KICK-OFF MEMO: semi-automatic wafer-level probe test system

A test-equipment integrator wants a wafer prober with its own parametric tester, for power-semiconductor laboratories. It fits out each system for one customer, often with instruments that the customer already owns. We expect to build 30 a year.

Operators load wafers by hand: 200 mm to SEMI M1, sometimes 150 or 100 mm. The machine brings every die under up to six contacts, which the operator sets by hand under a microscope and which press with up to 50 N in all. The microscope must survey a 40 mm square around them. Wafers are tested at up to 3,000 V and 100 A pulsed, and packaged devices, on a bench, at up to 1,500 A pulsed. Dies must land within 5 µm, and the wafer's face must stay within 20 µm of its plane of travel. Moving on by 10 mm, contact to contact, may take 1.5 s. Pumps shake many of these floors.

Nobody may be able to touch a dangerous voltage, and opening a loading cover must make its place safe.

The tester takes 14 rack units of instruments to IEC 60297 (panels 482.6 mm wide), up to 560 mm deep. The site gives single-phase 230 V, and vacuum and compressed air through 8 mm hose. Total power is 2,400 W, protection IP20.

With cables and opening covers, everything must fit a bay 2.6 m wide, 1.7 m deep and 2.1 m high, and weigh at most 800 kg. Wafers and devices are loaded no higher than 1.2 m. The bench carries 300 N; the operator's controls, with two 24-inch screens near them, carry 100 N.

The build cost aim is €95,000 without instruments and optics. We have a general machine builder's shop for forming, joining, machining and assembly, and suppliers for castings, mouldings, extrusions, printed parts, coatings, electronics and precision components.

# The design

## What the bay decides

A tester 850 deep behind a prober 1,230 deep needs 2,080 mm, and the bay has 1,700. So they stand side by side, 820 and 900 wide and 10 apart. A metre-wide operator's desk beside them would make 2.73 m, so screens and console hang on posts at the prober's right side.

Fourteen rack units take 622 mm, plus gaps for their runners. Under the prober's stage only 297 mm is free between the electrics tray and the rails above it. Above the bench, the rack would have to clear the open hood: 865 + 923 + 640 = 2,428 mm, too high. The instruments therefore go under the bench, on runners screwed to slotted posts. The integrator can exchange them from the front, and set the runners for other heights.

## Needles and wafer on one stone

If the needle deck stood on the cabinet, every movement of the isolators would shift needles against wafer. Deck, stage and microscope bridge therefore all stand on one granite base, on four air isolators. These move 2 mm each way, and the deck floats 4 mm clear of the skins.

The base is 75 thick and weighs 128 kg. With about 30 kg of moving stage, 70 of deck with its posts and positioners, and 50 of bridge, some 278 kg floats on isolators rated for 400. A base twice as thick would overload them.

The deck is 20 mm aluminium on four posts. As a simple beam 700 long and 504 wide beside its opening, it rises about 15 µm under 50 N. That comes out of the 40 µm of overtravel, so the contact height must be set under load.

## Getting the wafer out

To load a wafer under a fixed deck, one can lift deck and bridge, fit a robot, or bring the chuck out. Lifting moves over 100 kg that must return to the micrometre, and a robot does not suit the cost aim. I lengthen the Y travel: 205 mm for probing, 512.5 in all. At the front the chuck's rear edge stands 13 mm before the deck. The granite needs only a nose 400 wide there, which saves 14 kg against full width.

The flap over this place is folded 2 mm aluminium. About 2 kg at 0.24 m makes 4.7 N m, and two friction hinges hold 8 N m, so it stays wherever it is left.

## X and Y: screws, not linear motors

Accelerating 30 kg at 1 m/s² takes 30 N. A 12 × 4 ball screw with 0.48 N m at 1,500 rpm gives 2π × 0.48 × 0.9 / 0.004 = 680 N at 100 mm/s. Linear motors would add cost for force that we don't need. The long screw spans 592 mm; with a root of about 10 mm its critical speed is near 5,400 rpm.

Each screw is fixed in an angular-contact pair at the motor and floats at the far end. Carriages are milled 6061 plate on size 15 rails, with 0.1 µm scales. The wafer lies 289 mm above the Y scale, so one arc second of pitch moves it 1.4 µm. Each stage must be mapped.

## Lift and rotation under an off-centre load

At the wafer's rim, 50 N acts 100 mm off axis: 5 N m. One central column would tilt too easily, so four 16 mm shafts on a 116 mm square run in preloaded ball cages. The lift raises about 8 kg plus 50 N, or 130 N. A 2 mm screw behind a 2:1 belt gives 1,130 N from 0.2 N m, and the motor has a brake.

The table turns ±8° on a crossed-roller ring, pushed at a 100 mm arm by a 1 mm lead screw. The drive gives about 9 N m, and the screw locks itself. A spring plunger of at least 9 N takes up the fork's play while drag stays under 0.9 N m.

## Three kilovolts under the chuck

The chuck top is aluminium, gold over nickel, on alumina spacers above a driven guard plate. The guard stands on three alumina standoffs with 15 mm between the metal faces. Their shims come in 5 µm steps and level the chuck. Three vacuum zones suit the three wafer sizes.

## Adjusting needles with the lid shut

A dark box over the whole deck would have to be opened for every needle adjustment. I enclose only the middle, in a ring 230 across. Six positioners stand outside on switchable magnets, and their earthed arms enter through slots. Only their collets and needles, below the deck, are live. Tips rest 6 mm from the centre, within the ±6.35 mm of radial travel.

The lid carries a well with a glass floor, and the objective works inside it. At the corner of its 50 × 50 travel a 34 mm barrel reaches radius 52.4, in a bore of radius 54. The three microscope slides have self-locking lead screws rated at 250 N; focus, the heaviest duty, lifts about 3 kg. A finger under the objective could be crushed, so the drivers cap this force at 60 N, twice that weight, and back off when blocked. With the weight itself, a finger can still feel 90 N; to be tested.

## The high-current bench

Devices clamp into copper terminals on an insulating pad. Each terminal has a force lead and a sprung sense contact, so lead drop stays out of the reading. The bench is 15 mm aluminium and sags 0.15 mm under 300 N over 730 mm. Gas springs hold the hood open, and pass centre just before it shuts.

## Making thirty a year

Thirty a year repays no press or mould tools. Most skins are laser-cut and bent 1.5 mm steel, and frames are sawn tube, welded. Most plates keep their stock thickness, so milling goes into pockets and seats. The well and the drive guards are sintered PA12, because their lugs and hoods would take several machined pieces.

The main bought parts are guides, screws, motors, granite, isolators, optics, positioner guides and electronics.

## Lines to a moving chuck

Thirteen cables and hoses form one bonded band, 93 wide, with no drag chain. It rolls at radius 60, which is 7.5 times its thickest line. Microscope leads climb a mast behind the bridge and hang in a loop for the focus travel.

## Assembly and service

Frames come first, then electrics and isolators. The stage is built on the granite from Y up to the chuck, and lowered in. Deck, positioners, lid, bridge and skins follow. The lower door lifts off after three screws.

Changing a needle is slow: raise the focus, take off the board holder, turn the well's cup up, lift the lid, then remove the positioner. I accept that for a small, closed chamber.

## Verdict on each target

- **Wafers and dies:** met; ±102.5 mm on both axes against a radius of 100.
- **Six contacts, 50 N:** met for reach, lift force and wiring; missed for the needles' own force. Three arms are wired as standard. For the other three, the test board has three spare sockets, and three loose 2 m leads with shrouded plugs come in the box. The operator lays them behind the positioners, under the bridge; the longest way is about 1.8 m. A positioner's magnet lets go at about 20 N on its tip (150 × 35 / 261), so the contacts must share the load. Even in tungsten, a 2 mm needle reaching 62 mm from its collet gives only 3 × 400,000 × 0.785 / 62³ = 4 N/mm: six press with at most 1 N at 40 µm of overtravel, and 24 N at the lift's full 1 mm. The 8 mm arms bend too, so shorter or thicker needles and stiffer arms must be worked out before release.
- **Microscope field:** met, 50 mm square. Objectives with less than about 30 mm working distance can't focus through the well.
- **5 µm and 20 µm:** to be tested after mapping and shimming.
- **1.5 s per step:** motion takes about 0.8 s (two 3 mm lifts at 10 mm/s and 0.2 s across); settling is to be tested.
- **Floor vibration:** to be tested.
- **3,000 V, 100 A, 1,500 A:** to be tested.
- **Touch safety:** flap and lid sensors cut drives and test outputs. The hood's blocks the high-voltage and the high-current unit, each by an interlock line from the test controller; with the high voltage alone blocked, 1,500 A could still flow at the open terminals. All this is to be tested.
- **Instruments:** met for any split of the 14 units, up to 560 deep. Five pairs of runners are fitted; each instrument beyond five needs a further pair. Welded runners would suit only units 4, 3, 2, 2 and 3 high, so runners and panel nuts are screwed to posts slotted over their full height. Lugs in the slot keep each nut from turning, and a magnet holds it while its screw is out. Even fourteen single units need only 622 + 13 × 4 = 674 mm of the posts' 688. Without the strips outside its slots, a post is still a 20 × 20 × 3 angle of about 280 mm³. If all 71 kg push forward at 1 g, each front post takes 348 N: 348 × 688 / 8 / 280 = 107 MPa, of 235. A runner's screw, at 4 N m, clamps with 4,000 N and holds 400 N by friction; the heaviest unit lies nearer the front, and puts 255 × 468 / 725 / 2 = 82 N on each front one.
- **Air and vacuum:** met; 8 mm ports.
- **230 V, 2,400 W:** instruments 1,660 W and prober about 600 W; to be measured. At full rating the prober's supplies, computer and screens take 480 + 120 + 120 + 50 = 770 W plus the supplies' losses, and the whole over 2,430 W, so the drives' current must be limited to fit.
- **IP20:** to be tested, and the cooling with it. Open undersides would let a 12.5 mm ball in, so slotted floors and the electrics tray close them. Grille and floor slots are 8 mm wide, and the widest gap beside a floor is 10.5 mm. The floors open over 50,000 mm² in each cabinet, against 13,000 in its fan grilles.
- **Bay:** met; 2.36 m wide, 1.47 deep with cables and the flap's swing, 1.82 high.
- **800 kg:** estimated at 627, though a sum by pieces comes nearer 710; to be weighed.
- **Loading height:** met; wafer 0.96 m, devices 1.06 m.
- **Bench and console loads, two screens:** met; the bench sees 300 × 730 / 4 / 30,750 = 2 MPa, and the console's arm 46 MPa with 100 N at the tray's far edge, both of at least 235.
- **Cost:** not costed; the parts list must still be priced against the €95,000. Hand loading, screw drives and tool-free sheet metal serve it.

One weak spot remains in the lift: its brake acts through the belt, so a broken belt lets the chuck sink, by 12 mm at most. This stays open: the screw needs a brake of its own, or the gap under the lift plate a finger guard.

The hood's cut-off and the force cap hold up release until they are tested: hands are at risk.

design.py (build123d, millimetres) builds the pieces and their assembly, and ends with product, the parts list, where each made piece names the folder of its shop programs. Its other words: bodies: what moves as one, the first standing still; joins: how the copies of a body hold; joints: a tree, each at 0 in the pose drawn; stops: copies that meet at the end of a range; loops: pins that close a linkage; couples: gears, screws, belts and cables; followers: pushed along until they touch; springs: their two ends; cables: drawn only; order: each copy with the way it comes from, and how far; show: about six seconds of the product at work; carries: the load of its use; yearly: how many are made in a year; spec: the ratings, loads, sizes and flows of such a product; drives: what moves each axis; tools: tool points with their payload. Part 1 of 8:

FILE: design.py
"""Wafer-level automated probe test system: a 200 mm semi-automatic prober beside its power-device tester."""
import math
from contextlib import contextmanager
from functools import cache

from build123d import *


# ---------------------------------------------------------------- Patterns that the sizes use
def about(size, middle=0):
    return middle - size / 2, middle + size / 2


def grid(us, vs):
    return [(u, v) for u in us for v in vs]


def corners(width, depth, u=0, v=0):
    return grid(about(width, u), about(depth, v))


def row(count, pitch, middle=0):
    return [middle + (k - (count - 1) / 2) * pitch for k in range(count)]


def polar(radius, angle):
    return radius * math.cos(math.radians(angle)), radius * math.sin(math.radians(angle))


def circle(count, radius, start=0):
    return [polar(radius, start + 360 * k / count) for k in range(count)]


def moved(points, du=0, dv=0):
    return [(u + du, v + dv) for u, v in points]


# ---------------------------------------------------------------- Sizes
# ---- Fasteners: pitch, clearance hole, counterbore, head diameter and key size by thread size
PITCH = {2.5: 0.45, 3: 0.5, 4: 0.7, 5: 0.8, 6: 1, 8: 1.25, 10: 1.5, 16: 2}
CLEAR = {2.5: 2.9, 3: 3.4, 4: 4.5, 5: 5.5, 6: 6.6, 8: 9, 10: 11}
COUNTERBORE = {3: 6.5, 4: 8, 5: 10, 6: 11, 8: 15, 10: 18}
HEAD = {2.5: 4.5, 3: 5.5, 4: 7, 5: 8.5, 6: 10, 8: 13, 10: 16}
KEY = {2.5: 2, 3: 2.5, 4: 3, 5: 4, 6: 5, 8: 6, 10: 8}
RIVET_HOLE, PRESS_NUT_HOLE, NUT_GRIP = {5: 7, 6: 9}, {3: 4.2, 4: 5.4, 5: 6.4}, 0.05  # thin walls aren't tapped: they take these nuts
LEAD_IN, PRESS, SLIP = 0.5, 0.02, 0.02  # chamfer at a seat's mouth; what a dowel's hole is reamed under size, or over it

# ---- Materials and finishes
ALUMINIUM, SHEET_ALUMINIUM, STEEL, SHEET_STEEL = "aluminium 6061-T6", "aluminium 5052-H32", "mild steel S235", "steel DC01"
WHITE, DARK, GREY, SILVER, BLACK = "#e4e6e6 paint", "#262833 paint", "#77797a paint", "aluminium", "#17181b paint"
BLACK_PLASTIC, BLACK_ANODISED = "#17181b plastic", "black anodised"

# ---- Main heights and places: x from the prober's middle, y from its front face, z from the floor
PROBE_Y = 600
DECK_TOP, DECK_T = 1012, 20
GRANITE_TOP = 670  # the chuck clears the shut flap at any lift

# ---- Prober frame and electrics
PROBER_W, PROBER_D, SKIRT, SKIN = 900, 1230, 80, 1.5
TUBE, TUBE_WALL, TUBE_R, FRAME_SPAN = 50, 3, 5, (92, 860)
FRAME_X, FRAME_YS = PROBER_W / 2 - SKIN - TUBE / 2, (SKIN + TUBE / 2, PROBER_D - SKIN - TUBE / 2)
RAIL_ZS = (FRAME_SPAN[0] + TUBE / 2, 466, FRAME_SPAN[1] - TUBE / 2)
SKIN_SCREW_OFFSET, SKIN_SCREW_ZS = 12, (130, 466, 830)
TRAY_YS, ISOLATOR_X, ISOLATOR_YS, ISOLATOR_BOLTS = (200, 1055), 300, (290, 915), grid((-55, 55), (0,))
FOOT_X, FOOT_Y, FOOT_D, FOOT_PLATE_W, FOOT_PLATE_D, FOOT_PLATE_T = 380, 80, 100, 110, 130, 10
TOWER_BRACKET_T = 5
DOOR_HOOK, DOOR_HOOK_X, DOOR_LIFT = (40, 38, 3), ISOLATOR_X + ISOLATOR_BOLTS[1][0], 7  # the lower door hangs on two screw heads
DOOR_PLAY = 0.5  # at each side, between its returns and what they pass
SIDE_POST_YS = (157, 1022)
TRAY_W, TRAY_SPAN, TRAY_T = 790, (150, 1090), 2  # so wide that no 12.5 mm ball passes beside it (IP20)
FLOOR_SLOT, FLOOR_SLOT_XS, PROBER_FLOOR_YS, FLOOR_GAP = (8, 90), row(38, 16), (30, 185), 2  # floors close the underside before and behind the tray
DIN_RAIL_YS, DIN_RAIL_L, DIN_RAIL_SCREWS = (640, 880), 680, grid((-320, 0, 320), (0,))  # EN 60715, 35 x 7.5
DUCT_YS, DUCT_W, SIDE_DUCT_W, DUCT_H, DUCT_WALL = (520, 760, 1000), 60, 40, 100, 2  # before, between and behind the rails: signals, drives, mains
DUCT_SLOT_W, DUCT_SLOT_PITCH, DUCT_SLOT_SPAN = 10, 16, (16, 94)
HANGER_XS, CLIP_W, CLIP_WALL, CLIP_T, CLIP_BORES = (-200, 145, 300), 12, 1.6, 2, (25, 16, 14, 10)  # P-clips under the cross rails carry the looms
COMPUTER_AT, COMPUTER, COMPUTER_SCREWS = (-150, 320), (320, 250, 130), corners(344, 180)
IO_BOARD_AT, IO_BOARD, IO_BOARD_R, IO_BOARD_HOLES, BOARD_T, PILLAR_L = (220, 400), (140, 80), 3, corners(130, 70), 1.6, 12
IO_PLUGS = dict(zip(("supply", "tower", "valves", "lamp", "start", "console", "safety", "USB"), [*grid((-52, -28, 4, 34), (32,)), *grid((-46, -20, 2), (-32,)), (42, -36)]))
DIN_UNITS = {  # rail, places along it, size, what it is, colour, grams
    "Main breaker": (1, [320], (36, 85, 70), "miniature circuit breaker, 2 poles, 230 V 10 A", "#d9d9d4 plastic", 220),
    "Mains filter": (1, [274], (50, 100, 60), "mains filter 250 V 10 A", "aluminium", 420),
    "Contactor": (1, [224, 177], (45, 80, 85), "contactor 230 V 9 A with mirror contact, coil 24 V", "#8b8e90 plastic", 480),
    "Mains terminals": (1, [132], (40, 80, 65), "covered distribution block 250 V 16 A: live, neutral and earth, six clamps each, the earth bonded to its rail", "#8b8e90 plastic", 160),
    "Drive supply": (1, [62], (85, 125, 128), "power supply 230 V to 48 V 10 A", "aluminium", 1600),
    "Control supply": (1, [-8], (40, 125, 113), "power supply 230 V to 24 V 5 A", "aluminium", 670),
    "Drive terminals": (1, [-64], (56, 80, 65), "fused distribution block 48 V 20 A: plus and minus, ten clamps each", "#8b8e90 plastic", 180),
    "Terminal block": (1, [-134], (80, 60, 65), "terminal strip 16 ways with fuses, 24 V 20 A", "#8b8e90 plastic", 200),
    "Safety relay": (1, [-192], (23, 100, 115), "two-channel safety relay 24 V with monitored reset", "yellow plastic", 190),
    "Valve block": (1, [-249], (80, 80, 60), "three 3/2 vacuum valves 24 V 2 W with vacuum switch", "#3d5f8c plastic", 450),
    "Air regulator": (1, [-315], (40, 60, 95), "pressure regulator 0 to 8 bar with pressure switch", BLACK_PLASTIC, 260),
    "Stepper driver": (0, row(7, 48, -176), (35, 118, 76), "closed-loop stepper driver 48 V 5 A with safe torque off and a 24 V logic supply", BLACK_PLASTIC, 280),
    "Safety terminals": (0, [45], (56, 80, 65), "distribution block 24 V 10 A: plus, minus and two safety channels, ten clamps each", "#e08a1e plastic", 170),
    "Earth block": (0, [298], (76, 50, 45), "protective earth terminal block, 16 ways, bonded to its rail", "#9acd32 plastic", 160),
    "Motion controller": (0, [170], (160, 110, 70), "eight-axis motion controller 24 V with scale inputs", "#3a3d42 plastic", 650)}

# ---- Granite base and deck posts
GRANITE_W, GRANITE_SPAN, GRANITE_T = 780, (240, 965), 75
GRANITE_NOSE_W, GRANITE_NOSE_Y = 400, 55  # it carries the Y rails out to the loading place
ISOLATORS, ISOLATOR_PORT = grid((-ISOLATOR_X, ISOLATOR_X), ISOLATOR_YS), (68, 37)
SLAVE_ISOLATOR = ISOLATORS[2]  # three valves level the granite: the two front isolators share one
POSTS = grid((-350, 350), (355, 780))
POST_W, POST_D, POST_H = 70, 40, DECK_TOP - DECK_T - GRANITE_TOP
POST_BOLTS, POST_SIDE_SCREWS = grid((-20, 20), (0,)), grid((-27, 27), (0,))

# ---- X and Y slides. A slide's own x points to its motor, and z = 0 is the face that carries its rails
X_RANGE, Y_RANGE = (-102.5, 102.5), (-410, 102.5)  # at Y's front end the whole chuck stands before the deck
GUIDES = {  # profile rails: rail width, height, hole pitch, screw, head seat; block height, width, length, hole pattern, thread depth
    "HG15": (15, 15, 60, 4, 9.7, 28, 34, 61, (26, 26), 5),
    "MGN15": (15, 10, 40, 3, 5.5, 16, 32, 59, (25, 25), 4),
    "MGN9": (9, 6.5, 20, 3, 3, 10, 20, 40, (16, 15), 3)}
BLOCK_H, CARRIAGE_T, CHANNEL_W, CHANNEL_H, BLOCK_SCREW_SUNK = 28, 36, 80, 22, 15.5
SLIDES = {  # range; rail length, middle and gauge; block spacing; the scale's lane and length; the switches' lane;
    # the nut's place under its carriage, from which the drive is measured: it leaves every buffer 10 of stroke
    "Y": dict(span=Y_RANGE, rail=760, middle=-150, gauge=260, blocks=136, scale=93, tape=560, switch=-105, nut=10),
    "X": dict(span=X_RANGE, rail=400, middle=0, gauge=136, blocks=116, scale=90, tape=250, switch=-93, nut=0)}
Y_CARRIAGE_W, CARRIAGE_D, X_CARRIAGE_W, X_CARRIAGE_D = 440, 200, 180, 194
SCREW_D, SCREW_LEAD, SCREW_Z = 12, 4, 30
NUT_D, NUT_FLANGE_D, NUT_FLANGE_T, NUT_FLATS, NUT_HOLES = 22, 42, 8, 30, circle(4, 16, 45)
NUT_BRACKET_L, NUT_BRACKET_SCREWS = 30, corners(16, 50)
HOUSING_AT, HOUSING_L, HOUSING_W, HOUSING_H, HOUSING_FLANGE_T = 142, 72, 70, 47, 10
HOUSING_SCREWS, HOUSING_SCREW_SUNK, HOUSING_DOWELS = grid((17, 50), (-27, 27)), 12, grid((33.5,), (-27, 27))
THRUST_BORE, THRUST_D, THRUST_W, THRUST_SHOULDER_D = 10, 26, 16, 21  # a pair of 7000A
THRUST_NIP = 0.1  # the pair stands proud of its seat, so that the retainer squeezes it
RETAINER_W, RETAINER_T, RETAINER_HOLES = 36, 5, corners(26, 26)
SUPPORT_L, SUPPORT_SCREWS, SUPPORT_DOWELS, SUPPORT_BEARING_D = 26, grid((17,), (-27, 27)), grid((13,), (-14, 14)), 22
DATUM_PROUD, DATUM_INSET = 4, 35  # how far the stage's dowels stand out; the rail's two, from its ends
BUFFER_D, BUFFER_L, BUFFER_GAP, BUFFER_HOLES = 10, 23, 1.5, grid((-28, 28), (SCREW_Z,))
COUPLING_AT, COUPLING_D, COUPLING_L, COUPLING_SCREWS = 31, 25, 30, grid((8,), (5, 25))
MOTORS = {57: (47.14, 38.1, 1.6), 42: (31, 22, 2), 28: (23, 22, 2)}  # NEMA 23, 17, 11: hole square, pilot, its height
MOTOR_LS, MOTOR_SOCKET, SIDE_SOCKET = {"stage": 96, "lift": 100, "theta": 55, "scope": 60}, 4, 9  # the socket stands on a side, this far from the end
READ_HEAD_SCREWS, SWITCH_SCREWS, SWITCH_T, SWITCH_EYE = grid((-9, 9), (0,)), grid((-10, -2), (0,)), 8, 8
Y_CARRIAGE_TOP = GRANITE_TOP + BLOCK_H + CARRIAGE_T
X_CARRIAGE_TOP = Y_CARRIAGE_TOP + BLOCK_H + CARRIAGE_T

# ---- Chuck lift. z = 0 is the X carriage's top
Z_RANGE, Z_LEAD, CONTACT_Z, OVERTRAVEL = (-7, 4), 2, 3, 0.04  # the wafer steps at 0 and meets the needles at CONTACT_Z
LIFT_HOUSING_W, LIFT_HOUSING_H, BELT_TUNNEL_W, BELT_TUNNEL_H, LIFT_MOTOR_Z = 170, 42, 52, 20, 28
LIFT_HOUSING_SCREWS, KEY_HOLE_D = corners(50, 130), 7  # a key reaches them through the table and the lift plate
BELT_TAKE_UP = (-1, 2.5)  # the motor slides in a slot: in to fit the belt, out to tension it
BELT_PITCH, PULLEY_TEETH, BELT_CENTRES, BELT_SPAN, BELT_T, PULLEY_SCREW_Z = 3, (40, 20), 149.7, (6, 15), 1.2, 10.5  # HTD 390-3M-9
BUSHINGS, BUSHING_D, BUSHING_SPAN, BUSHING_SCREWS, GUIDE_D, GUIDE_L = corners(116, 116), 28, (-40, 20), grid((0,), (-19, 19)), 16, 66  # preloaded ball cages
LIFT_PLATE_Z, LIFT_PLATE_T, LIFT_PLATE_BACK, GUIDE_SOCKET = 71, 15, 165, 3
LIFT_STOPS, LIFT_STOP_L, LIFT_STOP_SUNK = grid((-72, 72), (0,)), 40, 8.5

# ---- Cable band: 13 lines are bonded into a flat band that carries itself, and rolls in a loop behind each slide.
# Places on the carriages are from the probe point
SIGNAL_D, HOSE_D, HYBRID_D, TRIAX_D = 5, 5, 8, 8  # a hybrid cable holds a motor's and its encoder's cores
LANE_DS = (*[SIGNAL_D] * 3, *[HYBRID_D] * 3, *[SIGNAL_D] * 2, *[HOSE_D] * 2, *[TRIAX_D] * 2, HOSE_D)
LANE_GAP, BAND_T, BAND_RADIUS = 1, max(LANE_DS), 60  # all are high-flex lines, made to roll at 7.5 diameters
BAND_W = sum(LANE_DS) + len(LANE_DS) * LANE_GAP
BAND_X, BAND_Y, BAND_SLOT_SPAN, BAND_CLAMP_Y, BAND_SHIFT = -250, 232, (590, 670), 685, 18  # the last centres the lanes that go on to the X loop
CLAMP_L, CLAMP_W, CLAMP_H, CLAMP_SCREWS = 118, 16, 15, grid(about(107), (0,))
CLAMP_PAD_T, CLAMP_SQUEEZE = 2.5, 0.5
CLAMP_WINDOW = (BAND_W + 2, BAND_T + CLAMP_PAD_T - CLAMP_SQUEEZE)
SHELF_T, SHELF_RISE, SHELF_GUSSET_XS = 2, 2 * BAND_RADIUS - BLOCK_H - CARRIAGE_T, (-210, 210)
SHELVES = {  # span across and of the flanges; the face it hangs on and its rear edge; its foot and its top; screws; each clamp's place and turn.
    # Y hangs on the Y carriage. X hangs on the lift plate, and its loop is at its radius with the lift down
    "Y": dict(span=(-310, 220), flanges=((-218, -55), (55, 218)), face=CARRIAGE_D / 2, back=299, foot=-30, rise=SHELF_RISE,
              screws=grid((-190, -80, 80, 190), (-20,)), clamps=((BAND_X, 289, 0), (-70, BAND_Y, 90))),
    "X": dict(span=(-10, 75), flanges=((-10, 75),), face=LIFT_PLATE_BACK, back=294, foot=-LIFT_PLATE_T, rise=2 * SHELF_RISE - LIFT_PLATE_Z - LIFT_PLATE_T - Z_RANGE[0],
              screws=grid((25, 65), (-LIFT_PLATE_T / 2,)), clamps=((60, BAND_Y, 90),))}

# ---- Theta and chuck. z = 0 is the lift plate's top
THETA_RANGE, THETA_ARM, THETA_LEAD = (-8, 8), 100, 1
RING_BORE, RING_SPLIT, RING_D, RING_T, RING_SUNK = 35, 62, 95, 15, 2  # crossed-roller ring RU66
RING_INNER_HOLES, RING_OUTER_HOLES = circle(8, 22.5, 22.5), circle(8, 41.5, 22.5)
TABLE_D, TABLE_Z, TABLE_T = 244, 18, 10
TABLE_HUB_D, TABLE_HUB_Z, TABLE_PILOT_D, TABLE_PILOT_L, TABLE_BORE = 56, RING_T - RING_SUNK - TABLE_Z, RING_BORE - 0.02, 3, 20
THETA_RAIL_Y, THETA_RAIL_L, THETA_SCREW_Y, THETA_SCREW_Z, THETA_MOTOR_X = 118, 75, 144, 15, 45
PUSHER_W, PUSHER_SPAN, THETA_BRACKET_T, THETA_BRACKET_W = 30, (10, 16.5), 8, 34
THETA_BRACKET_SCREWS = grid((THETA_MOTOR_X - THETA_BRACKET_T / 2,), about(12, THETA_SCREW_Y))
THETA_NUT_HOLES, PLUNGER_AT = grid((-6.5, 6.5), (0,)), (THETA_ARM - 0.5, sum(PUSHER_SPAN) / 2)
PUSH = THETA_ARM * math.sin(math.radians(THETA_RANGE[1]))
PIN_D, PIN_L, PIN_SUNK = 6, 18, 8
THETA_STOP = (-round(PUSH) - PUSHER_W / 2 - BUFFER_GAP - PIN_D / 2, THETA_SCREW_Y + 6)
CHUCK_D, CHUCK_T, GUARD_T, CERAMIC_SEAT, CERAMIC_PLAY = 210, 15, 10, 2, 0.04
STANDOFFS, STANDOFF_D, STANDOFF_L, SHIM_T = circle(3, 112, -90), 16, 18, 1  # the guard plate stands on three points, and their shims level the chuck
CHUCK_SCREWS, CHUCK_SCREW_SUNK, CHUCK_SPACER_D, CHUCK_SPACER_L = circle(6, 86), 4.5, 12, 10
GUARD_Z = TABLE_Z + TABLE_T + SHIM_T + STANDOFF_L - 2 * CERAMIC_SEAT
CHUCK_Z = GUARD_Z + GUARD_T + CHUCK_SPACER_L - 2 * CERAMIC_SEAT
VACUUM_ZONES = {105: (15, 30, 44), 90: (56, 66), 75: (82, 93)}  # the port's angle: groove radii, inside the flats of 100 and 150 mm wafers and the notch of 200 (SEMI M1)
GROOVE_W, GROOVE_DEPTH, SUCTION_D, DRAIN_ANGLE, SENSE_ANGLE, LUG_T = 2, 0.4, 1.5, 120, 135, 1
NOTCH_ANGLE, NOTCH_END, NOTCH_W, NOTCH_DEPTH = -90, 97, 16, 3  # toward the flap, for tweezers: it reaches only under the wafer's bare edge, so every die lies on metal
WAFER_D, WAFER_T = 200, 0.725  # SEMI M1
WAFER_TOP = X_CARRIAGE_TOP + LIFT_PLATE_Z + LIFT_PLATE_T + CHUCK_Z + CHUCK_T + WAFER_T

# ---- Deck, platen and probe enclosure
DECK_SPAN, DECK_OPENING_D = (308, 992), 180
DECK_CLIPS = grid((20,), (375, 210))  # they keep two leads off the chuck
FLOAT_GAP = 4  # between the floating deck and the skins
PLATEN_D, PLATEN_T, PLATEN_OPENING_D, PLATEN_SCREWS = 570, 10, 170, circle(4, 265, 22.5)
ENCLOSURE_D, ENCLOSURE_WALL, ENCLOSURE_H, ARM_SLOT_W, ARM_SLOT_DEPTH = 230, 10, 78, 22, 24
ENCLOSURE_SCREWS = circle(4, (ENCLOSURE_D - ENCLOSURE_WALL) / 2, 22.5)
RING_DOWELS, RING_DOWEL_D, RING_DOWEL_L, RING_DOWEL_SUNK = ENCLOSURE_SCREWS[:2], 5, 12, 7  # the top ring lifts off them without a tool
RING_SENSOR, RING_SENSOR_L, RING_SENSOR_GAP, PLATEN_STUD = polar(133, 67.5), 85, 4, (-30, 150)
TOP_RING_D, TOP_RING_T, HOLDER_POSTS, HOLDER_POST_D, HOLDER_POST_H = 300, 8, grid((-138, 138), (0,)), 16, 24
# The top ring is the probe chamber's lid: a well with a glass floor shuts its bore, and the objective works inside the well
WELL_BORE, WELL_DEPTH, WELL_WALL, WELL_PLAY, WELL_LEDGE, WELL_LUG_ANGLE = 108, 113.5, 2, 0.5, 3, 50
SLEEVE_H, SLEEVE_FLANGE_D, SLEEVE_SCREWS, TONGUE_H = 61, 200, circle(4, 80, 22.5), 8
WELL_WINDOW_D, WELL_WINDOW_T, WELL_WINDOW_LAP, WELL_FLOOR = 107, 3, 6, 1.5
HOLDER_W, HOLDER_D, HOLDER_T, HOLDER_WINDOW = 224, 196, 18, 120
PROBE_BOARD, PROBE_BOARD_R, PROBE_BOARD_WINDOW, PROBE_BOARD_WINDOW_R, PROBE_BOARD_HOLES, PROBE_BOARD_LIFT = (256, 190), 25, 90, 18, corners(200, 160) + grid((-28, 28), (80,)), 4
CAN_AT, CAN = (-78, -30), (60, 76, 8)
PROBE_BOARD_PLUG = (0, 86)

# ---- Positioners. Their own x points away from the probe point, and z = 0 is the platen
POSITIONER_R, POSITIONER_ANGLES = 232, (-90, -45, 0, 135, 180, -135)
ACROSS_TRAVEL, UPRIGHT_TRAVEL, FINE_PITCH = 12.7, 6.3, 0.25
BASE_L, BASE_W, BASE_FLOOR, POSITIONER_WALL = 70, 60, 16, 8
RADIAL_Z, RADIAL_RODS, CROSS_Z, CROSS_RODS, SLIDE_H = 28, (-20, 20), 58, (-13, 13), 28
JAW_X, JAW_GAP, UPRIGHT_X, UPRIGHT_RODS, UPRIGHT_ROD_D, HEIGHT_SLIDE_W = (-56, -24), (52, 88), -32, (-11, 11), 5, 36
CAGE_D, CAGE_GLUE, CAGE_LS = 10, 0.1, {"Radial": 40, "Cross": 30, "Height": 28}  # each rod runs in a preloaded ball cage, whose bush floats in the slide until its glue sets
SCREW_BUSH_D = 8  # each fine screw runs in a bronze bush
MAGNET_T, MAGNET_SCREWS, MAGNET_SCREW_SUNK = 10, corners(40, 44), 3.5  # the sole is a magnetic base that a lever under the radial knob switches off
LEVER_L, LEVER_W, LEVER_HUB_D, LEVER_SPAN, LEVER_SWING = 46, 5, 12, (3, 7), 40
JAW_INSIDE = (JAW_X[0] + 14, JAW_X[1] + 2)
SPRING_D, SPRING_WIRE, SPRING_POCKET = 6.4, 0.7, 16
PLUG_X, PLUG_L, PLUGGED = -68, 16, {0: -1, 4: 1, 3: 1}  # the positioners that take a lead, and on which side
JACK_D, JACK_REACH, JACK_BORE, JACK_DEPTH, POWER_PROBE = 10, 12, 6, 8, 0  # the last: the positioner that carries the load current
ARM_D, ARM_Z, ARM_SOCKET, ARM_BEND = 8, 62, 16, 12
ARM_R, SHEATH_END, COLLET_D, COLLET_SPAN = 72, -14, 7, (-6, 5)  # the arm turns down outside the microscope's well
NEEDLE_D, NEEDLE_TIP_R, NEEDLE_RISE, NEEDLE_SHANK, NEEDLE_POINT = 2, 6, 18, (-10, 5), 14  # every tip reaches the probe point within its fine travel
FINGERS, FINGER_D, FINGER_PITCH = 8, 0.3, 0.45
KNOB_T, KNOB_DS, KNOB_GAP, KNOB_BORE, KNOB_EDGE = 12, {"Radial": 36, "Cross": 52, "Height": 26}, 1.2, 6.05, 1

# ---- Bridge and microscope
BRIDGE_W, BRIDGE_Y, BRIDGE_D, LEG_W, LEG_H, BEAM_H, BEAM_CHAMFER, LEG_BOLTS = 890, 890, 150, 135, 148, 52, 12, corners(50, 80)
LEG_XS = about(BRIDGE_W - LEG_W)
BEAM_COVER_X, BEAM_COVER_D = (310, 420), 120  # over the right leg's screws
SCOPE_PLATE_T, SCOPE_SCREW_Z, SCOPE_LEAD, SCOPE_NUT_HOLES, SCOPE_SCREW_SUNK = 24, 28, 1, grid((-8, 8), (0,)), 7.5
SCOPE_SLIDES = {  # range; rail length, middle and gauge; block places; the nut's face, the motor's face, its screw's length and its socket's turn
    "X": dict(span=(-25, 25), rail=150, middle=0, gauge=110, blocks=(0,), nut=50, motor=94, screw=88, turn=0),
    "Y": dict(span=(-25, 25), rail=190, middle=0, gauge=64, blocks=(-31, 31), nut=61, motor=107, screw=88, turn=180),
    "Z": dict(span=(-126, 54), rail=245, middle=-36, gauge=110, blocks=(0,), nut=40, motor=114, screw=220, turn=90)}  # at the top, the board holder slides out under the objective
SCOPE_BRACKET_T, SCOPE_BRACKET_SCREWS, SCOPE_BRACKET_EAR = 10, grid((-5,), (-34, 34)), 12
DRIVE_GUARD_L, DRIVE_GUARD_W, DRIVE_GUARD_SPAN, DRIVE_GUARD_T, DRIVE_GUARD_SCREWS = 64, 50, (14, 51), 2.5, grid((-35, 35), (SCOPE_SCREW_Z,))  # inside sizes
SCOPE_Y_MIDDLE, SCOPE_PLATE_W, FOCUS_Z = 910, 100, 1368
COLUMN_SPAN, COLUMN_Y, COLUMN_T, COLUMN_BOLTS, GUSSET, GUSSET_T = (1200, 1487), 680, 20, (-30, 30), 90, 16
GUSSET_SCREWS = (25, 55)
# The microscope's leads climb a mast behind the bridge, arch over to the arm, and hang in a loop beside the focus slide
MAST_X, MAST_SPAN, MAST_T, MAST_SCREWS, MAST_CLIPS = (95, 135), (1165, 1350), 4, grid((115,), (1173, 1201)), grid((123,), (1245, 1335))
BEAM_CLIP, ARM_CLIP, COLUMN_BACK_CLIP, COLUMN_FRONT_CLIP = (165, 1180), (-20, 800), (-20, 1400), (-72, 1472)
FOCUS_CARRIAGE_W, LEAD_BRACKET_Y, LEAD_BRACKET_Z, LEAD_BRACKET_T = 150, (588, 664), (1384, 1408), 4
LEAD_BRACKET_SCREWS, LEAD_BRACKET_CLIP, LEAD_LOOP_Z = grid((652,), (1390, 1402)), (607, 1396), 1275
SCOPE_BODY_SPAN, SCOPE_BODY_W, SCOPE_MOUNT, OBJECTIVE_D, OBJECTIVE_L, WORKING_DISTANCE = (1301, 1413), 70, corners(44, 50), 34, 61, 34
FOCUS_SPARE = 4  # the focus runs this far past the needles' tips, and so reaches the wafer at its stepping height
COVER_W, COVER_FRONT, COVER_SPAN, COVER_R, COVER_CREASE, COVER_DROP, COVER_SCREW_ZS = 200, 500, (1196, 1588), 13.5, 594, 28, (1230, 1430)

# ---- Prober skins. Panels have their outer face at 0 and keep the cabinet's other two coordinates
RETURN, DOOR_TOP, BAND_SPAN, FRONT_TOP, REAR_TOP, SKIN_HOLE_D = 25, 450, (432, 500), 868, 1036, 5.8
BAND_SCREWS, BAND_Z = grid((-330, 0, 330), (493,)), SKIN_SCREW_ZS[1]
OVAL_W, OVAL_SPAN, OVAL_T, PULLS, PULL_W, PULL_H = 570, (321, 373), 2, grid((-208, 208), (341,)), 68, 20
START_BUTTONS, STOP_BUTTON, BUTTON_D = grid((-377,), (776, 713)), (382, 752), 22
SHOULDER_EDGE, SHOULDER_SLOPE, SHOULDER_L, SHOULDER_W = (302, 1008), 15.6, 285, 140
TRIM_SECTION, TRIM_SPAN, TRIM_SCREWS = ((-10, 0), (RETURN, 0), (RETURN, 62), (-2, 50), (-10, 43)), (310, 459), grid(about(100, 384.5), (13,))
FLAP_W, FLAP_T, FLAP_GAP, FLAP_AXIS, FLAP_OPEN, FLAP_EDGE, FLAP_SLOPE, FLAP_TOP_L = 612, 2, 2, (293, 999), 100, (302, 1009), 10.3, 251
FLAP_CREASES, FLAP_BOTTOM, SILL_Z = ((40, 923), (10, 903), (0, 866)), 682, 679
HINGE_BLOCK_X, HINGE_BLOCK_SPAN, HINGE_BLOCK_SCREWS = (311, 346), (-131, -30), grid((329,), (-115, -85))
HINGE_CAP_X, HINGE_CAP_SPAN, HINGE_CAP_T, HINGE_CAP_SCREWS = (240, 303), (-92, -64), 8, grid((255, 288), (-78,))
HINGE_LEAF_T, SILL_D, SILL_PADS, SILL_SENSOR = 3, 28, grid((-250, 250), (9,)), (0, 15)
REAR_COVER_SPAN, REAR_COVER_T, REAR_COVER_SCREWS, SCOPE_CABLE_AT = (996, 1224), 2, grid((1080, 1170), (998,)), (125, 1060)
FAN_SIZE, FAN_HOLES, PROBER_FANS = 120, corners(105, 105), grid((-250, 250), (330,))
MAINS_INLET, MAIN_SWITCH, AIR_PORTS = (290, 200), (290, 700), grid((-300, -260), (200,))
CHUCK_SOCKETS, LINK_SOCKETS = grid((-210, -160), (200,)), grid((-110, -60), (200,))  # force and sense; Ethernet and interlock
SHOULDER_BRACKET_Y, SHOULDER_BRACKET_T = 160, 3
POST_CABLE_Z, CABLE_HOLE_D, PANEL_NUTS = 330, 26, {10: 14, 12: 17, 16: 22, 22: 27}
PLUG_HOLE_D, MONITOR_CABLE_AT = 40, (1100, 930)  # moulded plugs pass this hole, and its split grommet goes on after them

# ---- Light tower, side posts, monitors and console
TOWER_AT, TOWER_POST_W, TOWER_POST_H, TOWER_PLATE_T, TOWER_SCREWS = (-409, 1185), 70, 341, 6, grid((0,), (-20, 20))
TOWER_D, TOWER_LEVELS = 66, (213, 265, 333, 400, 462)
TAB_X, TAB_SPAN, TAB_T, TAB_SCREWS, TAB_HOLES = (-25, 95), (110, 232), 3, grid((0,), (130, 200)), (((62, 209), 28), ((62, 183), 8))
SIDE_POST_W, SIDE_POST_D, SIDE_POST_TOP, WASHER_T, POST_WALL, POST_R = 60, 40, 996, 2.5, 3, 5
SIDE_POST_X = PROBER_W / 2 + WASHER_T + SIDE_POST_W / 2
POST_COVER_ZS, POST_CAP_W, POST_CAP_T, POST_CAP_X, POST_CAP_SCREWS = (159, 536, 911), 73, 8, 7, grid((-26, 26), (0,))
POLE_D, POLE_WALL, POLE_TOP = 32, 2, 1552
TOWER_BORE, POST_BORE = 14, 22  # cable holes
HOOP_BORE, HOOP_WALL, HOOP_W, HOOP_MOUTH, COLLAR_HOOP, LINK_HOOP = 18, 3, 10, 8, polar(36, 80), (-190, 257)  # the arms' open cable hoops
MONITOR, MONITOR_BEZEL, MONITOR_AT, MONITOR_YAW, MONITOR_ZS, ARM_DROP, VESA = (575, 345), 16, (792, 797), 5.5, (1245, 1604), 125, corners(100, 100)
CONSOLE_AT, CONSOLE, CONSOLE_T, STRIP_D, STRIP_H = (719, 226), (482, 232), 12, 80, 26
CONSOLE_ARM_X, CONSOLE_ARM_Y, CONSOLE_ARM_SCREWS = (452, 731), (115, 225), grid((560, 700), (140, 200))
STRIP_SCREWS, STRIP_BUTTONS, JOYSTICK_AT, JOYSTICK_SCREWS = corners(470, 50), grid((-190, -108), (10,)), (172, 0), corners(50, 36)
KEYBOARD_AT, KEYBOARD, MOUSE_AT = (-65, -42), (336, 142), (177, -48)

# ---- Tester cabinet. Its own x is from its middle
TESTER_X, TESTER_W, TESTER_D, TESTER_R, TESTER_FRONT_W, WORKTOP_Z, WORKTOP_T, WORKTOP_EDGE = -870, 820, 850, 28, 746, 865, 15, 3
RACK_TUBE, RACK_WALL, RACK_TUBE_R, RUNNER_W, RACK_YS, RACK_SPAN = 40, 3, 4, 50, (60, 790), (SKIRT + SKIN, WORKTOP_Z - WORKTOP_T)
PANEL_PIN_Y, PANEL_LIFT, PANEL_SWING = 20, 7, 0.5  # a panel is lifted on to two screw heads under the worktop, and swung in on to two more that carry it
PANEL_FOOT, STIFFENER_SPAN = 20, (95, 835)  # a panel is a tray, folded back on all four edges, with a hat section up its middle
PANEL_LUG, PANEL_LUG_XS, PANEL_LUG_PITCH, PANEL_LUG_Z = (50, 5, 20), (-140, 140), 24, 70
RACK_X, RACK_SCREW_ZS, WORKTOP_SCREW_XS = TESTER_W / 2 - SKIN - RACK_TUBE / 2, (150, 465, 780), (-300, 300)
CASTERS, CASTER_HOLES, CASTER_PLATE_T, CASTER_SWIVEL = grid((-326, 326), (70, TESTER_D - 70)), corners(58, 58), 8, -30
TESTER_FLOOR = ((274, -355), (274, -308), (377, -308), (377, -420), (387, -420), (405, -404))  # a quarter of its outline, from its middle: round a caster's plate and into the corner
TESTER_FLOOR_ROWS = row(3, 115)
RACK_UNIT, RACK_OPENING, RACK_HOLES, RACK_PANEL_W, RACK_ANGLE, MODULE_D, MODULE_FLOOR = 44.45, 450, 465, 482.6, 30, 560, 150  # IEC 60297
MODULE_PLAY, MODULE_SPARE = 0.4, 4  # a chassis is this much inside its units, above and below; room for the runner between two
MODULES = {  # height in units, what it is, grams
    "High-current unit": (4, "19 inch pulsed source-measure unit 1500 A, 230 V 900 W", 26000),
    "High-voltage unit": (3, "19 inch source-measure unit 3000 V, 230 V 400 W", 16000),
    "Capacitance unit": (2, "19 inch capacitance meter with 3000 V bias tee, 230 V 100 W", 8000),
    "Switch matrix": (2, "19 inch high-voltage switch matrix with discharge relay, 230 V 60 W", 9000),
    "Test controller": (3, "19 inch test controller with gate source, interlock input, an interlock output for each unit, 16 A breaker and switched outlets, 230 V 200 W", 12000)}
TESTER_FANS, TESTER_INLET, TESTER_SWITCH, TESTER_SOCKETS = grid((-120, 120), (700,)), (300, 220), (300, 710), grid((-310,), row(4, 35, 250))

# ---- Cheeks, hood and fixture. z is from the worktop
CHEEK_PROFILE, CHEEK_BACK = ((212, 0), (212, 165), (405, 420), (430, 433)), 830
CHEEK_H, CHEEK_INSET, CHEEK_INNER = CHEEK_PROFILE[-1][1], 38, (12, 17)
CHEEKS = {-1: (115, 30), 1: (93, 42)}  # width, and the width of the outer facet
CHEEK_FOOT, CHEEK_FOOT_YS, CHEEK_FOOT_SCREW = (45, 50, 5), (300, 700), 28
DOUBLER = (60, 20, 6)  # spreads a strut's load into the sheet
CHEEK_BUTTONS, CHEEK_CONTROLS_X, USB_ZS, USB_SCREWS = (231, 157, 83), -342, row(4, 26, 86), grid((-14, 14), (0,))
LEAD_PORT = (520, 236)
HOOD_X, HOOD_W, HOOD_T, HOOD_AXIS, HOOD_OPEN, HOOD_FLANGE = 11, 602, 2, (772, 438), 75, 32
HOOD_PROFILE = ((766, 433), (412, 433), (212, 168), (212, 3), (230, 3))
HOOD_GUSSET_T, HOOD_GUSSET_LEG, HOOD_LOBE, HOOD_ACTUATOR = 3, 60, 64, 46  # the lower gusset's depth, and its actuator's, from the crease
WINDOW_W, WINDOW_BACK, WINDOW_LOW, WINDOW_LAP, WINDOW_T = 490, 680, 115, 20, 4
HOOD_HINGE_XS, HOOD_HINGE_W, HOOD_HINGE_SCREWS = (-220, 220), 60, grid((-18, 18), (22,))
HANDLE_L, HANDLE_H, HANDLE_D, HANDLE_R, HANDLE_Z, HOOD_PADS = 160, 34, 8, 16, 78, grid((-270, 270), (222,))
STRUT_FOOT, STRUT_HEAD, STRUT_OFFSET, STRUT_STROKE = (450, 387), (647, 417), 22, 120  # the struts pass centre just before the hood shuts, with stroke to spare
WALL_RIBS, WALL_RIB_Z, WALL_RAIL_Z, HAT_W, HAT_CROWN, HAT_H = (-180, 50), 10, 353, 64, 38, 14
WALL_SLOT, WALL_SLOT_W, WALL_SLOT_H = (-264, 200), 22, 66
FIXTURE_W, FIXTURE_SPAN, FIXTURE_H, FIXTURE_T, FIXTURE_LAMPS = 570, (296, 722), 174, 2, grid((188, 220.5), (131,))
FIXTURE_BAR, FIXTURE_BAR_L, FIXTURE_SCREW_YS = 20, 380, (-150, 150)
PAD_W, PAD_SPAN, PAD_T, PAD_LAP, PAD_TAPE_T = 414, (448, 688), 4, 12, 0.6
TEST_BOARD_AT, TEST_BOARD, TEST_BOARD_R, TEST_BOARD_HOLES, TEST_SOCKET_HOLES = (18, 513), (148, 104), 4, corners(138, 94), {"Black": 5.3, "Red": 4.1, "Blue": 4.1}
FORCE_STUD_L, FORCE_NUT_H, PAD_WINDOW = 10, 2.5, ((-14, 14), (-32, 10))  # the load current passes the black socket's stud and a lug under the board, not the board
TEST_SOCKETS, TERMINALS, TERMINAL = {"Black": (-28, -23), "Red": (10, 5), "Blue": (54, 14)}, grid((-75,), (505, 560)), (18, 40, 12)
SPARE_SOCKETS = grid(row(3, 28, -22), (32,))  # for the loose leads of the other three positioners
TERMINAL_SCREWS, TERMINAL_BOSS_D, TERMINAL_BOSS_L = grid((0,), (-13, 13)), 12, PAD_T + 0.5  # the boss passes the pad, so that the lug lies on copper
TERMINAL_BORE, SENSE_CONTACT_D, SENSE_CONTACT_SPAN = 6, 2.6, (-22, 4)  # a set screw clamps the device's lead in the bore, and a sprung contact reads its end
WORKTOP_CABLE_HOLES = [(11, 690), (-345, 400), (345, 420)]

# ---- Cable runs
OVER_UNITS, UNDER_RAILS, Y_LOOP_END, X_LOOP_END, BEHIND_SHELF = 320, 425, 1015, 190, 1055


# ---------------------------------------------------------------- Features
CUT = Mode.SUBTRACT
WAYS = {"+X": (1, 0, 0), "-X": (-1, 0, 0), "+Y": (0, 1, 0), "-Y": (0, -1, 0), "+Z": (0, 0, 1), "-Z": (0, 0, -1)}
CENTRE = [(0, 0)]


def spot(face, level, point):
    """A point of a face: (y, z) on an X face, (x, z) on a Y face, (x, y) on a Z face."""
    u, v = point
    return {"X": (level, u, v), "Y": (u, level, v), "Z": (u, v, level)}[face[-1]]


def on(face, level, points=CENTRE, frame=Location()):
    """Places on a face, each with its z pointing out of it."""
    across = (0, 1, 0) if face[1] == "X" else (1, 0, 0)
    return [frame * Plane(spot(face, level, p), across, WAYS[face]).location for p in points]


def way_along(frame, way):
    """The direction of one of a frame's axes."""
    return (frame * Pos(*WAYS[way])).position - frame.position


def plane(axis, level):
    """The sketch plane across an axis, with coordinates as in spot(), and the sign of its normal."""
    return {"X": (Plane.YZ.offset(level), 1), "Y": (Plane.XZ.offset(-level), -1), "Z": (Plane.XY.offset(level), 1)}[axis]


def block(xs, ys, zs, mode=Mode.ADD):
    with Locations((min(xs), min(ys), min(zs))):
        Box(*(abs(b - a) for a, b in (xs, ys, zs)), align=Align.MIN, mode=mode)


def prism(axis, span, sketch, mode=Mode.ADD):
    """Extrudes a sketch along an axis, from span[0] to span[1]."""
    extrude(plane(axis, min(span))[0] * sketch, abs(span[1] - span[0]), dir=WAYS["+" + axis], mode=mode)


def rod(axis, span, d, points=CENTRE, mode=Mode.ADD):
    with Locations(*on("+" + axis, min(span), points)):
        Cylinder(d / 2, abs(span[1] - span[0]), align=(Align.CENTER, Align.CENTER, Align.MIN), mode=mode)


def rounded(us, vs, radius):
    """Sketch of a rectangle with round corners."""
    with BuildSketch() as sketch:
        with Locations((sum(us) / 2, sum(vs) / 2)):
            RectangleRounded(abs(us[1] - us[0]), abs(vs[1] - vs[0]), radius)
    return sketch.sketch


def slot(us, vs):
    """Sketch of a slot with round ends that fills the rectangle."""
    width, height = abs(us[1] - us[0]), abs(vs[1] - vs[0])
    with BuildSketch() as sketch:
        with Locations((sum(us) / 2, sum(vs) / 2)):
            SlotOverall(max(width, height), min(width, height), rotation=0 if width > height else 90)
    return sketch.sketch


def outline(*points):
    """Sketch of a polygon; a third number rounds that corner."""
    with BuildSketch() as sketch:
        Polygon(*(p[:2] for p in points), align=None)
        for u, v, radius in (p for p in points if len(p) == 3):
            fillet(sketch.vertices().sort_by_distance((u, v, 0))[0], radius)
    return sketch.sketch


def turned(*points, mode=Mode.ADD):
    """Revolves a half section of (diameter, z) points about Z."""
    revolve(Plane.XZ * outline(*((p[0] / 2, *p[1:]) for p in points)), Axis.Z, mode=mode)


def drill(face, level, points, d, depth):
    with Locations(*on(face, level, points)):
        Cylinder(d / 2, depth, align=(Align.CENTER, Align.CENTER, Align.MAX), mode=CUT)


def seat(face, level, points, d, depth):
    """A bore that fits, with a lead-in at its mouth."""
    drill(face, level, points, d, depth)
    with Locations(*on(face, level, points)):
        Cone(d / 2, d / 2 + LEAD_IN, LEAD_IN, align=(Align.CENTER, Align.CENTER, Align.MAX), mode=CUT)


def tap(face, level, points, size, depth):
    """A blind thread, with its core hole three pitches deeper."""
    drill(face, level, points, size, depth)
    drill(face, level, points, size - PITCH[size], depth + 3 * PITCH[size])


def counterbore(face, level, points, size, thickness, sunk):
    drill(face, level, points, CLEAR[size], thickness)
    drill(face, level, points, COUNTERBORE[size], sunk)


def folded(points, thickness, radius=None):
    """Sketch of a bent sheet's section. The points are the sharp corners of one face, and the metal lies to their left;
    radius is the inside radius of the bends, which a point's third number overrides."""
    path = [Vector(*p[:2]) for p in points]
    ways = [(b - a).normalized() for a, b in zip(path, path[1:])]
    lefts = [Vector(-w.Y, w.X) for w in ways]
    with BuildSketch() as sketch:
        with BuildLine():
            for inward in (0, thickness):
                last = path[0] + lefts[0] * inward
                for k in range(1, len(ways)):
                    turn = math.atan2(ways[k - 1].cross(ways[k]).Z, ways[k - 1].dot(ways[k]))
                    inside = points[k][2] if len(points[k]) == 3 else radius or thickness
                    outer = inside + thickness if turn > 0 else inside
                    setback = outer * math.tan(abs(turn) / 2)
                    start, end = path[k] - ways[k - 1] * setback + lefts[k - 1] * inward, path[k] + ways[k] * setback + lefts[k] * inward
                    Line(last, start)
                    TangentArc(start, end, tangent=ways[k - 1])
                    last = end
                Line(last, path[-1] + lefts[-1] * inward)
            Line(path[0], path[0] + lefts[0] * thickness)
            Line(path[-1], path[-1] + lefts[-1] * thickness)
        make_face()
    return sketch.sketch


# ---------------------------------------------------------------- Standard parts
def hex_socket(top, across, depth):
    with BuildSketch() as socket:
        RegularPolygon(across / 2, 6, major_radius=False)
    prism("Z", (top - depth, top), socket.sketch, CUT)


@cache
def make_cap_screw(size, length):
    with BuildPart() as part:
        tip = 0.12 * size
        turned((0, -length), (size - 2 * tip, -length), (size, tip - length), (size, 0), (HEAD[size], 0), (HEAD[size], size), (0, size))
        hex_socket(size, KEY[size], 0.55 * size)
    return part.part


@cache
def make_button_screw(size, length):
    with BuildPart() as part:
        tip, height = 0.12 * size, 0.55 * size
        turned((0, -length), (size - 2 * tip, -length), (size, tip - length), (size, 0), (1.9 * size, 0), (1.9 * size, 0.25 * height), (1.55 * size, 0.65 * height), (0.9 * size, height), (0, height))
        hex_socket(height, 0.6 * size, 0.6 * height)
    return part.part


@cache
def make_set_screw(size, length):
    with BuildPart() as part:
        tip = 0.12 * size
        turned((0, -length), (size - 2 * tip, -length), (size, tip - length), (size, 0), (0, 0))
        hex_socket(0, size / 2, size / 2)
    return part.part


@cache
def make_nut(size, across, height):
    with BuildPart() as part:
        with BuildSketch():
            RegularPolygon(across / 2, 6, major_radius=False)
            Circle(size / 2, mode=CUT)
        extrude(amount=height)
    return part.part


@cache
def make_rivet_nut(size):
    """Flush, with z = 0 on the wall's face. The bulge that setting raises behind the wall is left out"""
    with BuildPart() as part:
        turned((size, -2 * size - 2), (RIVET_HOLE[size] - 1, -2 * size - 2), (RIVET_HOLE[size] + NUT_GRIP, -2 * size), (RIVET_HOLE[size] + NUT_GRIP, 0), (size, 0))
    return part.part


@cache
def make_press_nut(size):
    """z = 0 is the sheet's inner face."""
    shank = PRESS_NUT_HOLE[size] + NUT_GRIP
    with BuildPart() as part:
        turned((size, -1.4), (shank, -1.4), (shank, 0), (shank + 2.3, 0), (shank + 2.3, 0.8 * size), (size, 0.8 * size))
    return part.part


@cache
def make_slide_nut():
    """z = 0 is the face of the slotted post. Two lugs stand in the slot, so that the nut can't turn."""
    with BuildPart() as part:
        block(about(14), about(14), (0, 4))
        for side in (-1, 1):
            block(about(CLEAR[5] - 0.2), (side * 3, side * 7), (-2, 0))
        drill("+Z", 4, CENTRE, 5, 4)
    return part.part


@cache
def make_earth_stud():
    """A weld stud with its nut and an angled ring terminal."""
    with BuildPart() as part:
        turned((0, 0), (9, 0), (9, 2), (7.5, 2), (7.5, 5), (4, 5), (4, 8), (0, 8))
        block((0, 7), about(4), (1, 2))
        rod("Z", (1, 10), 4, [(7, 0)])
    return part.part


@cache
def make_pin(d, length):
    with BuildPart() as part:
        rod("Z", (0, length), d)
        chamfer(part.edges().filter_by(GeomType.CIRCLE), 0.1 * d)
    return part.part


@cache
def make_ring(bore, outside, width):
    """A bearing ring, spacer or washer."""
    with BuildPart() as part:
        rod("Z", (0, width), outside)
        rod("Z", (0, width), bore, mode=CUT)
    return part.part


# ---------------------------------------------------------------- Prober frame
def box_tube(axis, span, width, height, wall, radius):
    prism(axis, span, rounded(about(width), about(height), radius))
    prism(axis, span, rounded(about(width - 2 * wall), about(height - 2 * wall), radius - wall), CUT)


@cache
def make_upright():
    with BuildPart() as part:
        box_tube("Z", (0, FRAME_SPAN[1] - FRAME_SPAN[0]), TUBE, TUBE, TUBE_WALL, TUBE_R)
        drill("+X", TUBE / 2, grid(about(2 * SKIN_SCREW_OFFSET), [z - FRAME_SPAN[0] for z in SKIN_SCREW_ZS]), RIVET_HOLE[5], TUBE_WALL)
    return part.part


@cache
def make_side_rail():
    with BuildPart() as part:
        box_tube("Y", about(FRAME_YS[1] - FRAME_YS[0] - TUBE), TUBE, TUBE, TUBE_WALL, TUBE_R)
        drill("+X", TUBE / 2, CENTRE, RIVET_HOLE[5], TUBE_WALL)
        drill("+X", TUBE / 2, [(y - PROBER_D / 2, 0) for y in SIDE_POST_YS], RIVET_HOLE[6], TUBE_WALL)
    return part.part

@cache
def make_cross_rail():
    with BuildPart() as part:
        box_tube("X", about(2 * FRAME_X - TUBE), TUBE, TUBE, TUBE_WALL, TUBE_R)
        drill("+Z", TUBE / 2, moved(ISOLATOR_BOLTS, ISOLATOR_X) + moved(ISOLATOR_BOLTS, -ISOLATOR_X), RIVET_HOLE[6], TUBE_WALL)
        drill("-Z", -TUBE / 2, grid(HANGER_XS, (0,)), RIVET_HOLE[5], TUBE_WALL)
    return part.part


@cache
def make_foot_plate():
    with BuildPart() as part:
        prism("Z", (0, FOOT_PLATE_T), rounded(about(FOOT_PLATE_W), about(FOOT_PLATE_D), 5))
        drill("+Z", FOOT_PLATE_T, CENTRE, 16, FOOT_PLATE_T)
    return part.part


def floor_sheet(half, rows):
    """A floor from the right half of its outline, with rows of slots; z = 0 is its top."""
    prism("Z", (-SKIN, 0), outline(*half, *((-u, v) for u, v in reversed(half))))
    with Locations(*on("+Z", 0, grid(FLOOR_SLOT_XS, rows))):
        Box(*FLOOR_SLOT, SKIN, align=(Align.CENTER, Align.CENTER, Align.MAX), mode=CUT)


@cache
def make_prober_floor():
    """y = 0 is the prober's front, or its rear; the foot plates close the notches."""
    near, far = PROBER_FLOOR_YS
    x, y = FOOT_X - FOOT_PLATE_W / 2 - FLOOR_GAP, FOOT_Y + FOOT_PLATE_D / 2 + FLOOR_GAP
    with BuildPart() as part:
        floor_sheet([(x, near), (x, y), (FRAME_X, y), (FRAME_X, far)], (105,))
    return part.part


@cache
def make_tower_bracket():
    """It carries the light tower down to the frame. About the tower's axis; z = 0 is its top."""
    back, foot = FRAME_YS[1] + TUBE / 2 - TUBE_R - TOWER_AT[1], FRAME_SPAN[1] - DECK_TOP + REAR_COVER_T
    with BuildPart() as part:
        prism("X", (-28, 52), folded([(back, foot), (back, 0), (-TOWER_POST_W / 2, 0)], TOWER_BRACKET_T))
        drill("+Z", 0, TOWER_SCREWS, CLEAR[5], TOWER_BRACKET_T)
        drill("+Z", 0, CENTRE, TOWER_BORE, TOWER_BRACKET_T)
    return part.part


@cache
def make_levelling_foot():
    with BuildPart() as part:
        turned((0, 0), (FOOT_D, 0), (FOOT_D, 14, 3), (40, 26), (26, 26), (26, 40), (16, 40), (16, 125), (0, 125))
    return part.part


@cache
def make_air_isolator(valve=True):
    height = GRANITE_TOP - GRANITE_T - RAIL_ZS[1] - TUBE / 2
    with BuildPart() as part:
        prism("Z", (0, 6), slot(about(130), about(50)))
        turned((0, 0), (92, 0), (92, height - 16, 6), (70, height - 16), (70, height), (0, height))
        if valve:
            block(about(30), (40, ISOLATOR_PORT[0]), (20, 55))  # levelling valve
        else:
            rod("Y", (40, ISOLATOR_PORT[0]), 12, [(0, ISOLATOR_PORT[1])])
        drill("+Z", 6, ISOLATOR_BOLTS, CLEAR[6], 6)
        drill("+Z", height, CENTRE, 10, 22)
    return part.part


def tray_screws():
    return grid(about(2 * (ISOLATOR_X + ISOLATOR_BOLTS[1][0])), TRAY_YS)


def tray_nuts():
    return [p for y in DIN_RAIL_YS for p in moved(DIN_RAIL_SCREWS, 0, y)] + moved(COMPUTER_SCREWS, *COMPUTER_AT)


@cache
def make_electrics_tray():
    half = TRAY_W / 2
    with BuildPart() as part:
        prism("Y", TRAY_SPAN, folded([(-half, 20), (-half, 0), (half, 0), (half, 20)], TRAY_T))
        drill("+Z", TRAY_T, tray_screws(), CLEAR[6], TRAY_T)
        drill("+Z", TRAY_T, tray_nuts(), PRESS_NUT_HOLE[4], TRAY_T)
        drill("+Z", TRAY_T, moved(IO_BOARD_HOLES, *IO_BOARD_AT), CLEAR[3], TRAY_T)
    return part.part


@cache
def make_mounting_rail():
    with BuildPart() as part:
        prism("X", about(DIN_RAIL_L), folded([(-17.5, 6.5), (-13.5, 6.5), (-13.5, 0), (13.5, 0), (13.5, 6.5), (17.5, 6.5)], 1, 0.5))
        drill("+Z", 1, DIN_RAIL_SCREWS, CLEAR[4], 1)
    return part.part


def duct_slots(length):
    return row(int(length // DUCT_SLOT_PITCH), DUCT_SLOT_PITCH)


SIDE_DUCT_X, SIDE_DUCT_L = (DIN_RAIL_L + SIDE_DUCT_W) / 2, DUCT_YS[-1] - DUCT_YS[0] + DUCT_W


@cache
def make_wiring_duct(length, width, branches=()):
    """With its lid on. Where another duct joins it, the fingers of one wall are broken out."""
    with BuildPart() as part:
        box_tube("X", about(length), width, DUCT_H, DUCT_WALL, DUCT_WALL + 1)
        with Locations(*on("+Z", DUCT_SLOT_SPAN[0] - DUCT_H / 2, grid(duct_slots(length), (0,)))):
            Box(DUCT_SLOT_W, width, DUCT_SLOT_SPAN[1] - DUCT_SLOT_SPAN[0], align=(Align.CENTER, Align.CENTER, Align.MIN), mode=CUT)
        for x in branches:
            block(about(DUCT_W - 2 * DUCT_WALL, x), (0, width), [z - DUCT_H / 2 for z in DUCT_SLOT_SPAN], CUT)
    return part.part


def clip_ring(bore):
    """The x and z of a P-clip's ring, from its screw."""
    return -bore / 2 - CLIP_WALL - CLIP_W / 2, bore / 2 + (CLIP_WALL + CLIP_T) / 2


@cache
def make_p_clip(bore):
    with BuildPart() as part:
        rod("Y", about(CLIP_W), bore + 2 * CLIP_WALL, [clip_ring(bore)])
        block((clip_ring(bore)[0], CLIP_W / 2), about(CLIP_W), (0, CLIP_T))
        rod("Y", about(CLIP_W), bore, [clip_ring(bore)], CUT)
        drill("+Z", CLIP_T, CENTRE, CLEAR[5], CLIP_T)
    return part.part


@cache
def make_rail_unit(width, depth, height):
    """A housing that clips on the mounting rail, with a row of terminals on each shoulder."""
    with BuildPart() as part:
        block(about(width), about(depth), (7.5, 0.75 * height))
        block(about(width), about(0.6 * depth), (7.5, height))
        for side in (-1, 1):
            prism("X", about(width), outline(*((side * u, v) for u, v in ((17.55, 7.5), (17.55, 6.45), (16.9, 6.45), (17.6, 4), (19, 4), (19, 7.5)))))
        drill("+Z", 0.75 * height, grid(row(int(width // 9), 8), about(0.8 * depth)), 4, 3)
    return part.part


@cache
def make_computer():
    width, depth, height = COMPUTER
    with BuildPart() as part:
        block(about(width), about(depth), (0, height))
        block(about(width + 44), about(depth - 40), (0, 2))
        for x in row(9, 30):
            block(about(14, x), about(depth), (height - 8, height), CUT)
        drill("+Z", 2, COMPUTER_SCREWS, CLEAR[4], 2)
    return part.part


@cache
def make_spacer_pillar():
    return make_nut(3, 5.5, PILLAR_L)


@cache
def make_io_board():
    with BuildPart() as part:
        prism("Z", (0, BOARD_T), rounded(about(IO_BOARD[0]), about(IO_BOARD[1]), IO_BOARD_R))
        drill("+Z", BOARD_T, IO_BOARD_HOLES, 3.2, BOARD_T)
    return part.part


# ---------------------------------------------------------------- Guides, screws and motors
def rail_holes(kind, length):
    pitch = GUIDES[kind][2]
    return grid(row(int((length - 10) // pitch) + 1, pitch), (0,))


def rail_section(kind, play=0.0):
    width, height = GUIDES[kind][:2]
    half = [(width / 2 + play, 0), (width / 2 + play, 0.5 * height), (0.42 * width + play, 0.6 * height), (0.42 * width + play, 0.7 * height), (width / 2 + play, 0.8 * height), (width / 2 + play, height + play)]
    return outline(*half, *((-u, v) for u, v in reversed(half)))


@cache
def make_rail(kind, length):
    _, height, _, size, head_seat = GUIDES[kind][:5]
    with BuildPart() as part:
        prism("X", about(length), rail_section(kind))
        drill("+Z", height, rail_holes(kind, length), size + 0.5, height)
        drill("+Z", height, rail_holes(kind, length), HEAD[size] + 0.5, height - head_seat)
    return part.part


@cache
def make_runner_block(kind):
    size, _, height, width, length, pattern, depth = GUIDES[kind][3:]
    with BuildPart() as part:
        block(about(0.7 * length), about(width), (0.2 * height, height))
        block(about(length), about(width - 1), (0.2 * height, height - 0.5))  # end caps with wipers
        prism("X", about(length), rail_section(kind, 0.03), CUT)
        drill("+Z", height, corners(*pattern), size, depth)
    return part.part


def block_threads(kind):
    size, _, height, _, _, pattern, depth = GUIDES[kind][3:]
    return threads("+Z", height, corners(*pattern), size, depth)


def motor_holes(size):
    return corners(MOTORS[size][0], MOTORS[size][0])


@cache
def make_motor(size, length, shaft_d):
    """A stepper with its encoder: the flange at z = 0, the body behind it."""
    square, pilot_d, pilot_h = MOTORS[size]
    with BuildPart() as part:
        block(about(size), about(size), (-length, 0))
        chamfer(part.edges().filter_by(Axis.Z), 0.06 * size)
        rod("Z", (0, pilot_h), pilot_d)
        rod("X", (0, size / 2 + MOTOR_SOCKET), 12, [(0, SIDE_SOCKET - length)])  # keyed M12 socket
        if size == 57:
            rod("Z", (-length, -5), 12, motor_holes(size), CUT)
            drill("+Z", 0, motor_holes(size), 5, 5)
        else:
            drill("+Z", 0, motor_holes(size), 3 if size == 42 else 2.5, 4.5)
        rod("Z", (-0.6 * length, pilot_h), shaft_d + 0.06, mode=CUT)
        rod("Z", (-0.6 * length - 0.05, -7.95), 0.55 * size + 0.6, mode=CUT)
    return part.part


@cache
def make_rotor(size, length, shaft_d, shaft_l):
    with BuildPart() as part:
        turned((0, -0.6 * length), (0.55 * size, -0.6 * length), (0.55 * size, -8), (shaft_d, -8), (shaft_d, shaft_l - LEAD_IN), (shaft_d - 2 * LEAD_IN, shaft_l), (0, shaft_l))
    return part.part


def support_at(axis):
    return SLIDES[axis]["span"][0] - NUT_BRACKET_L / 2 - BUFFER_GAP - BUFFER_L
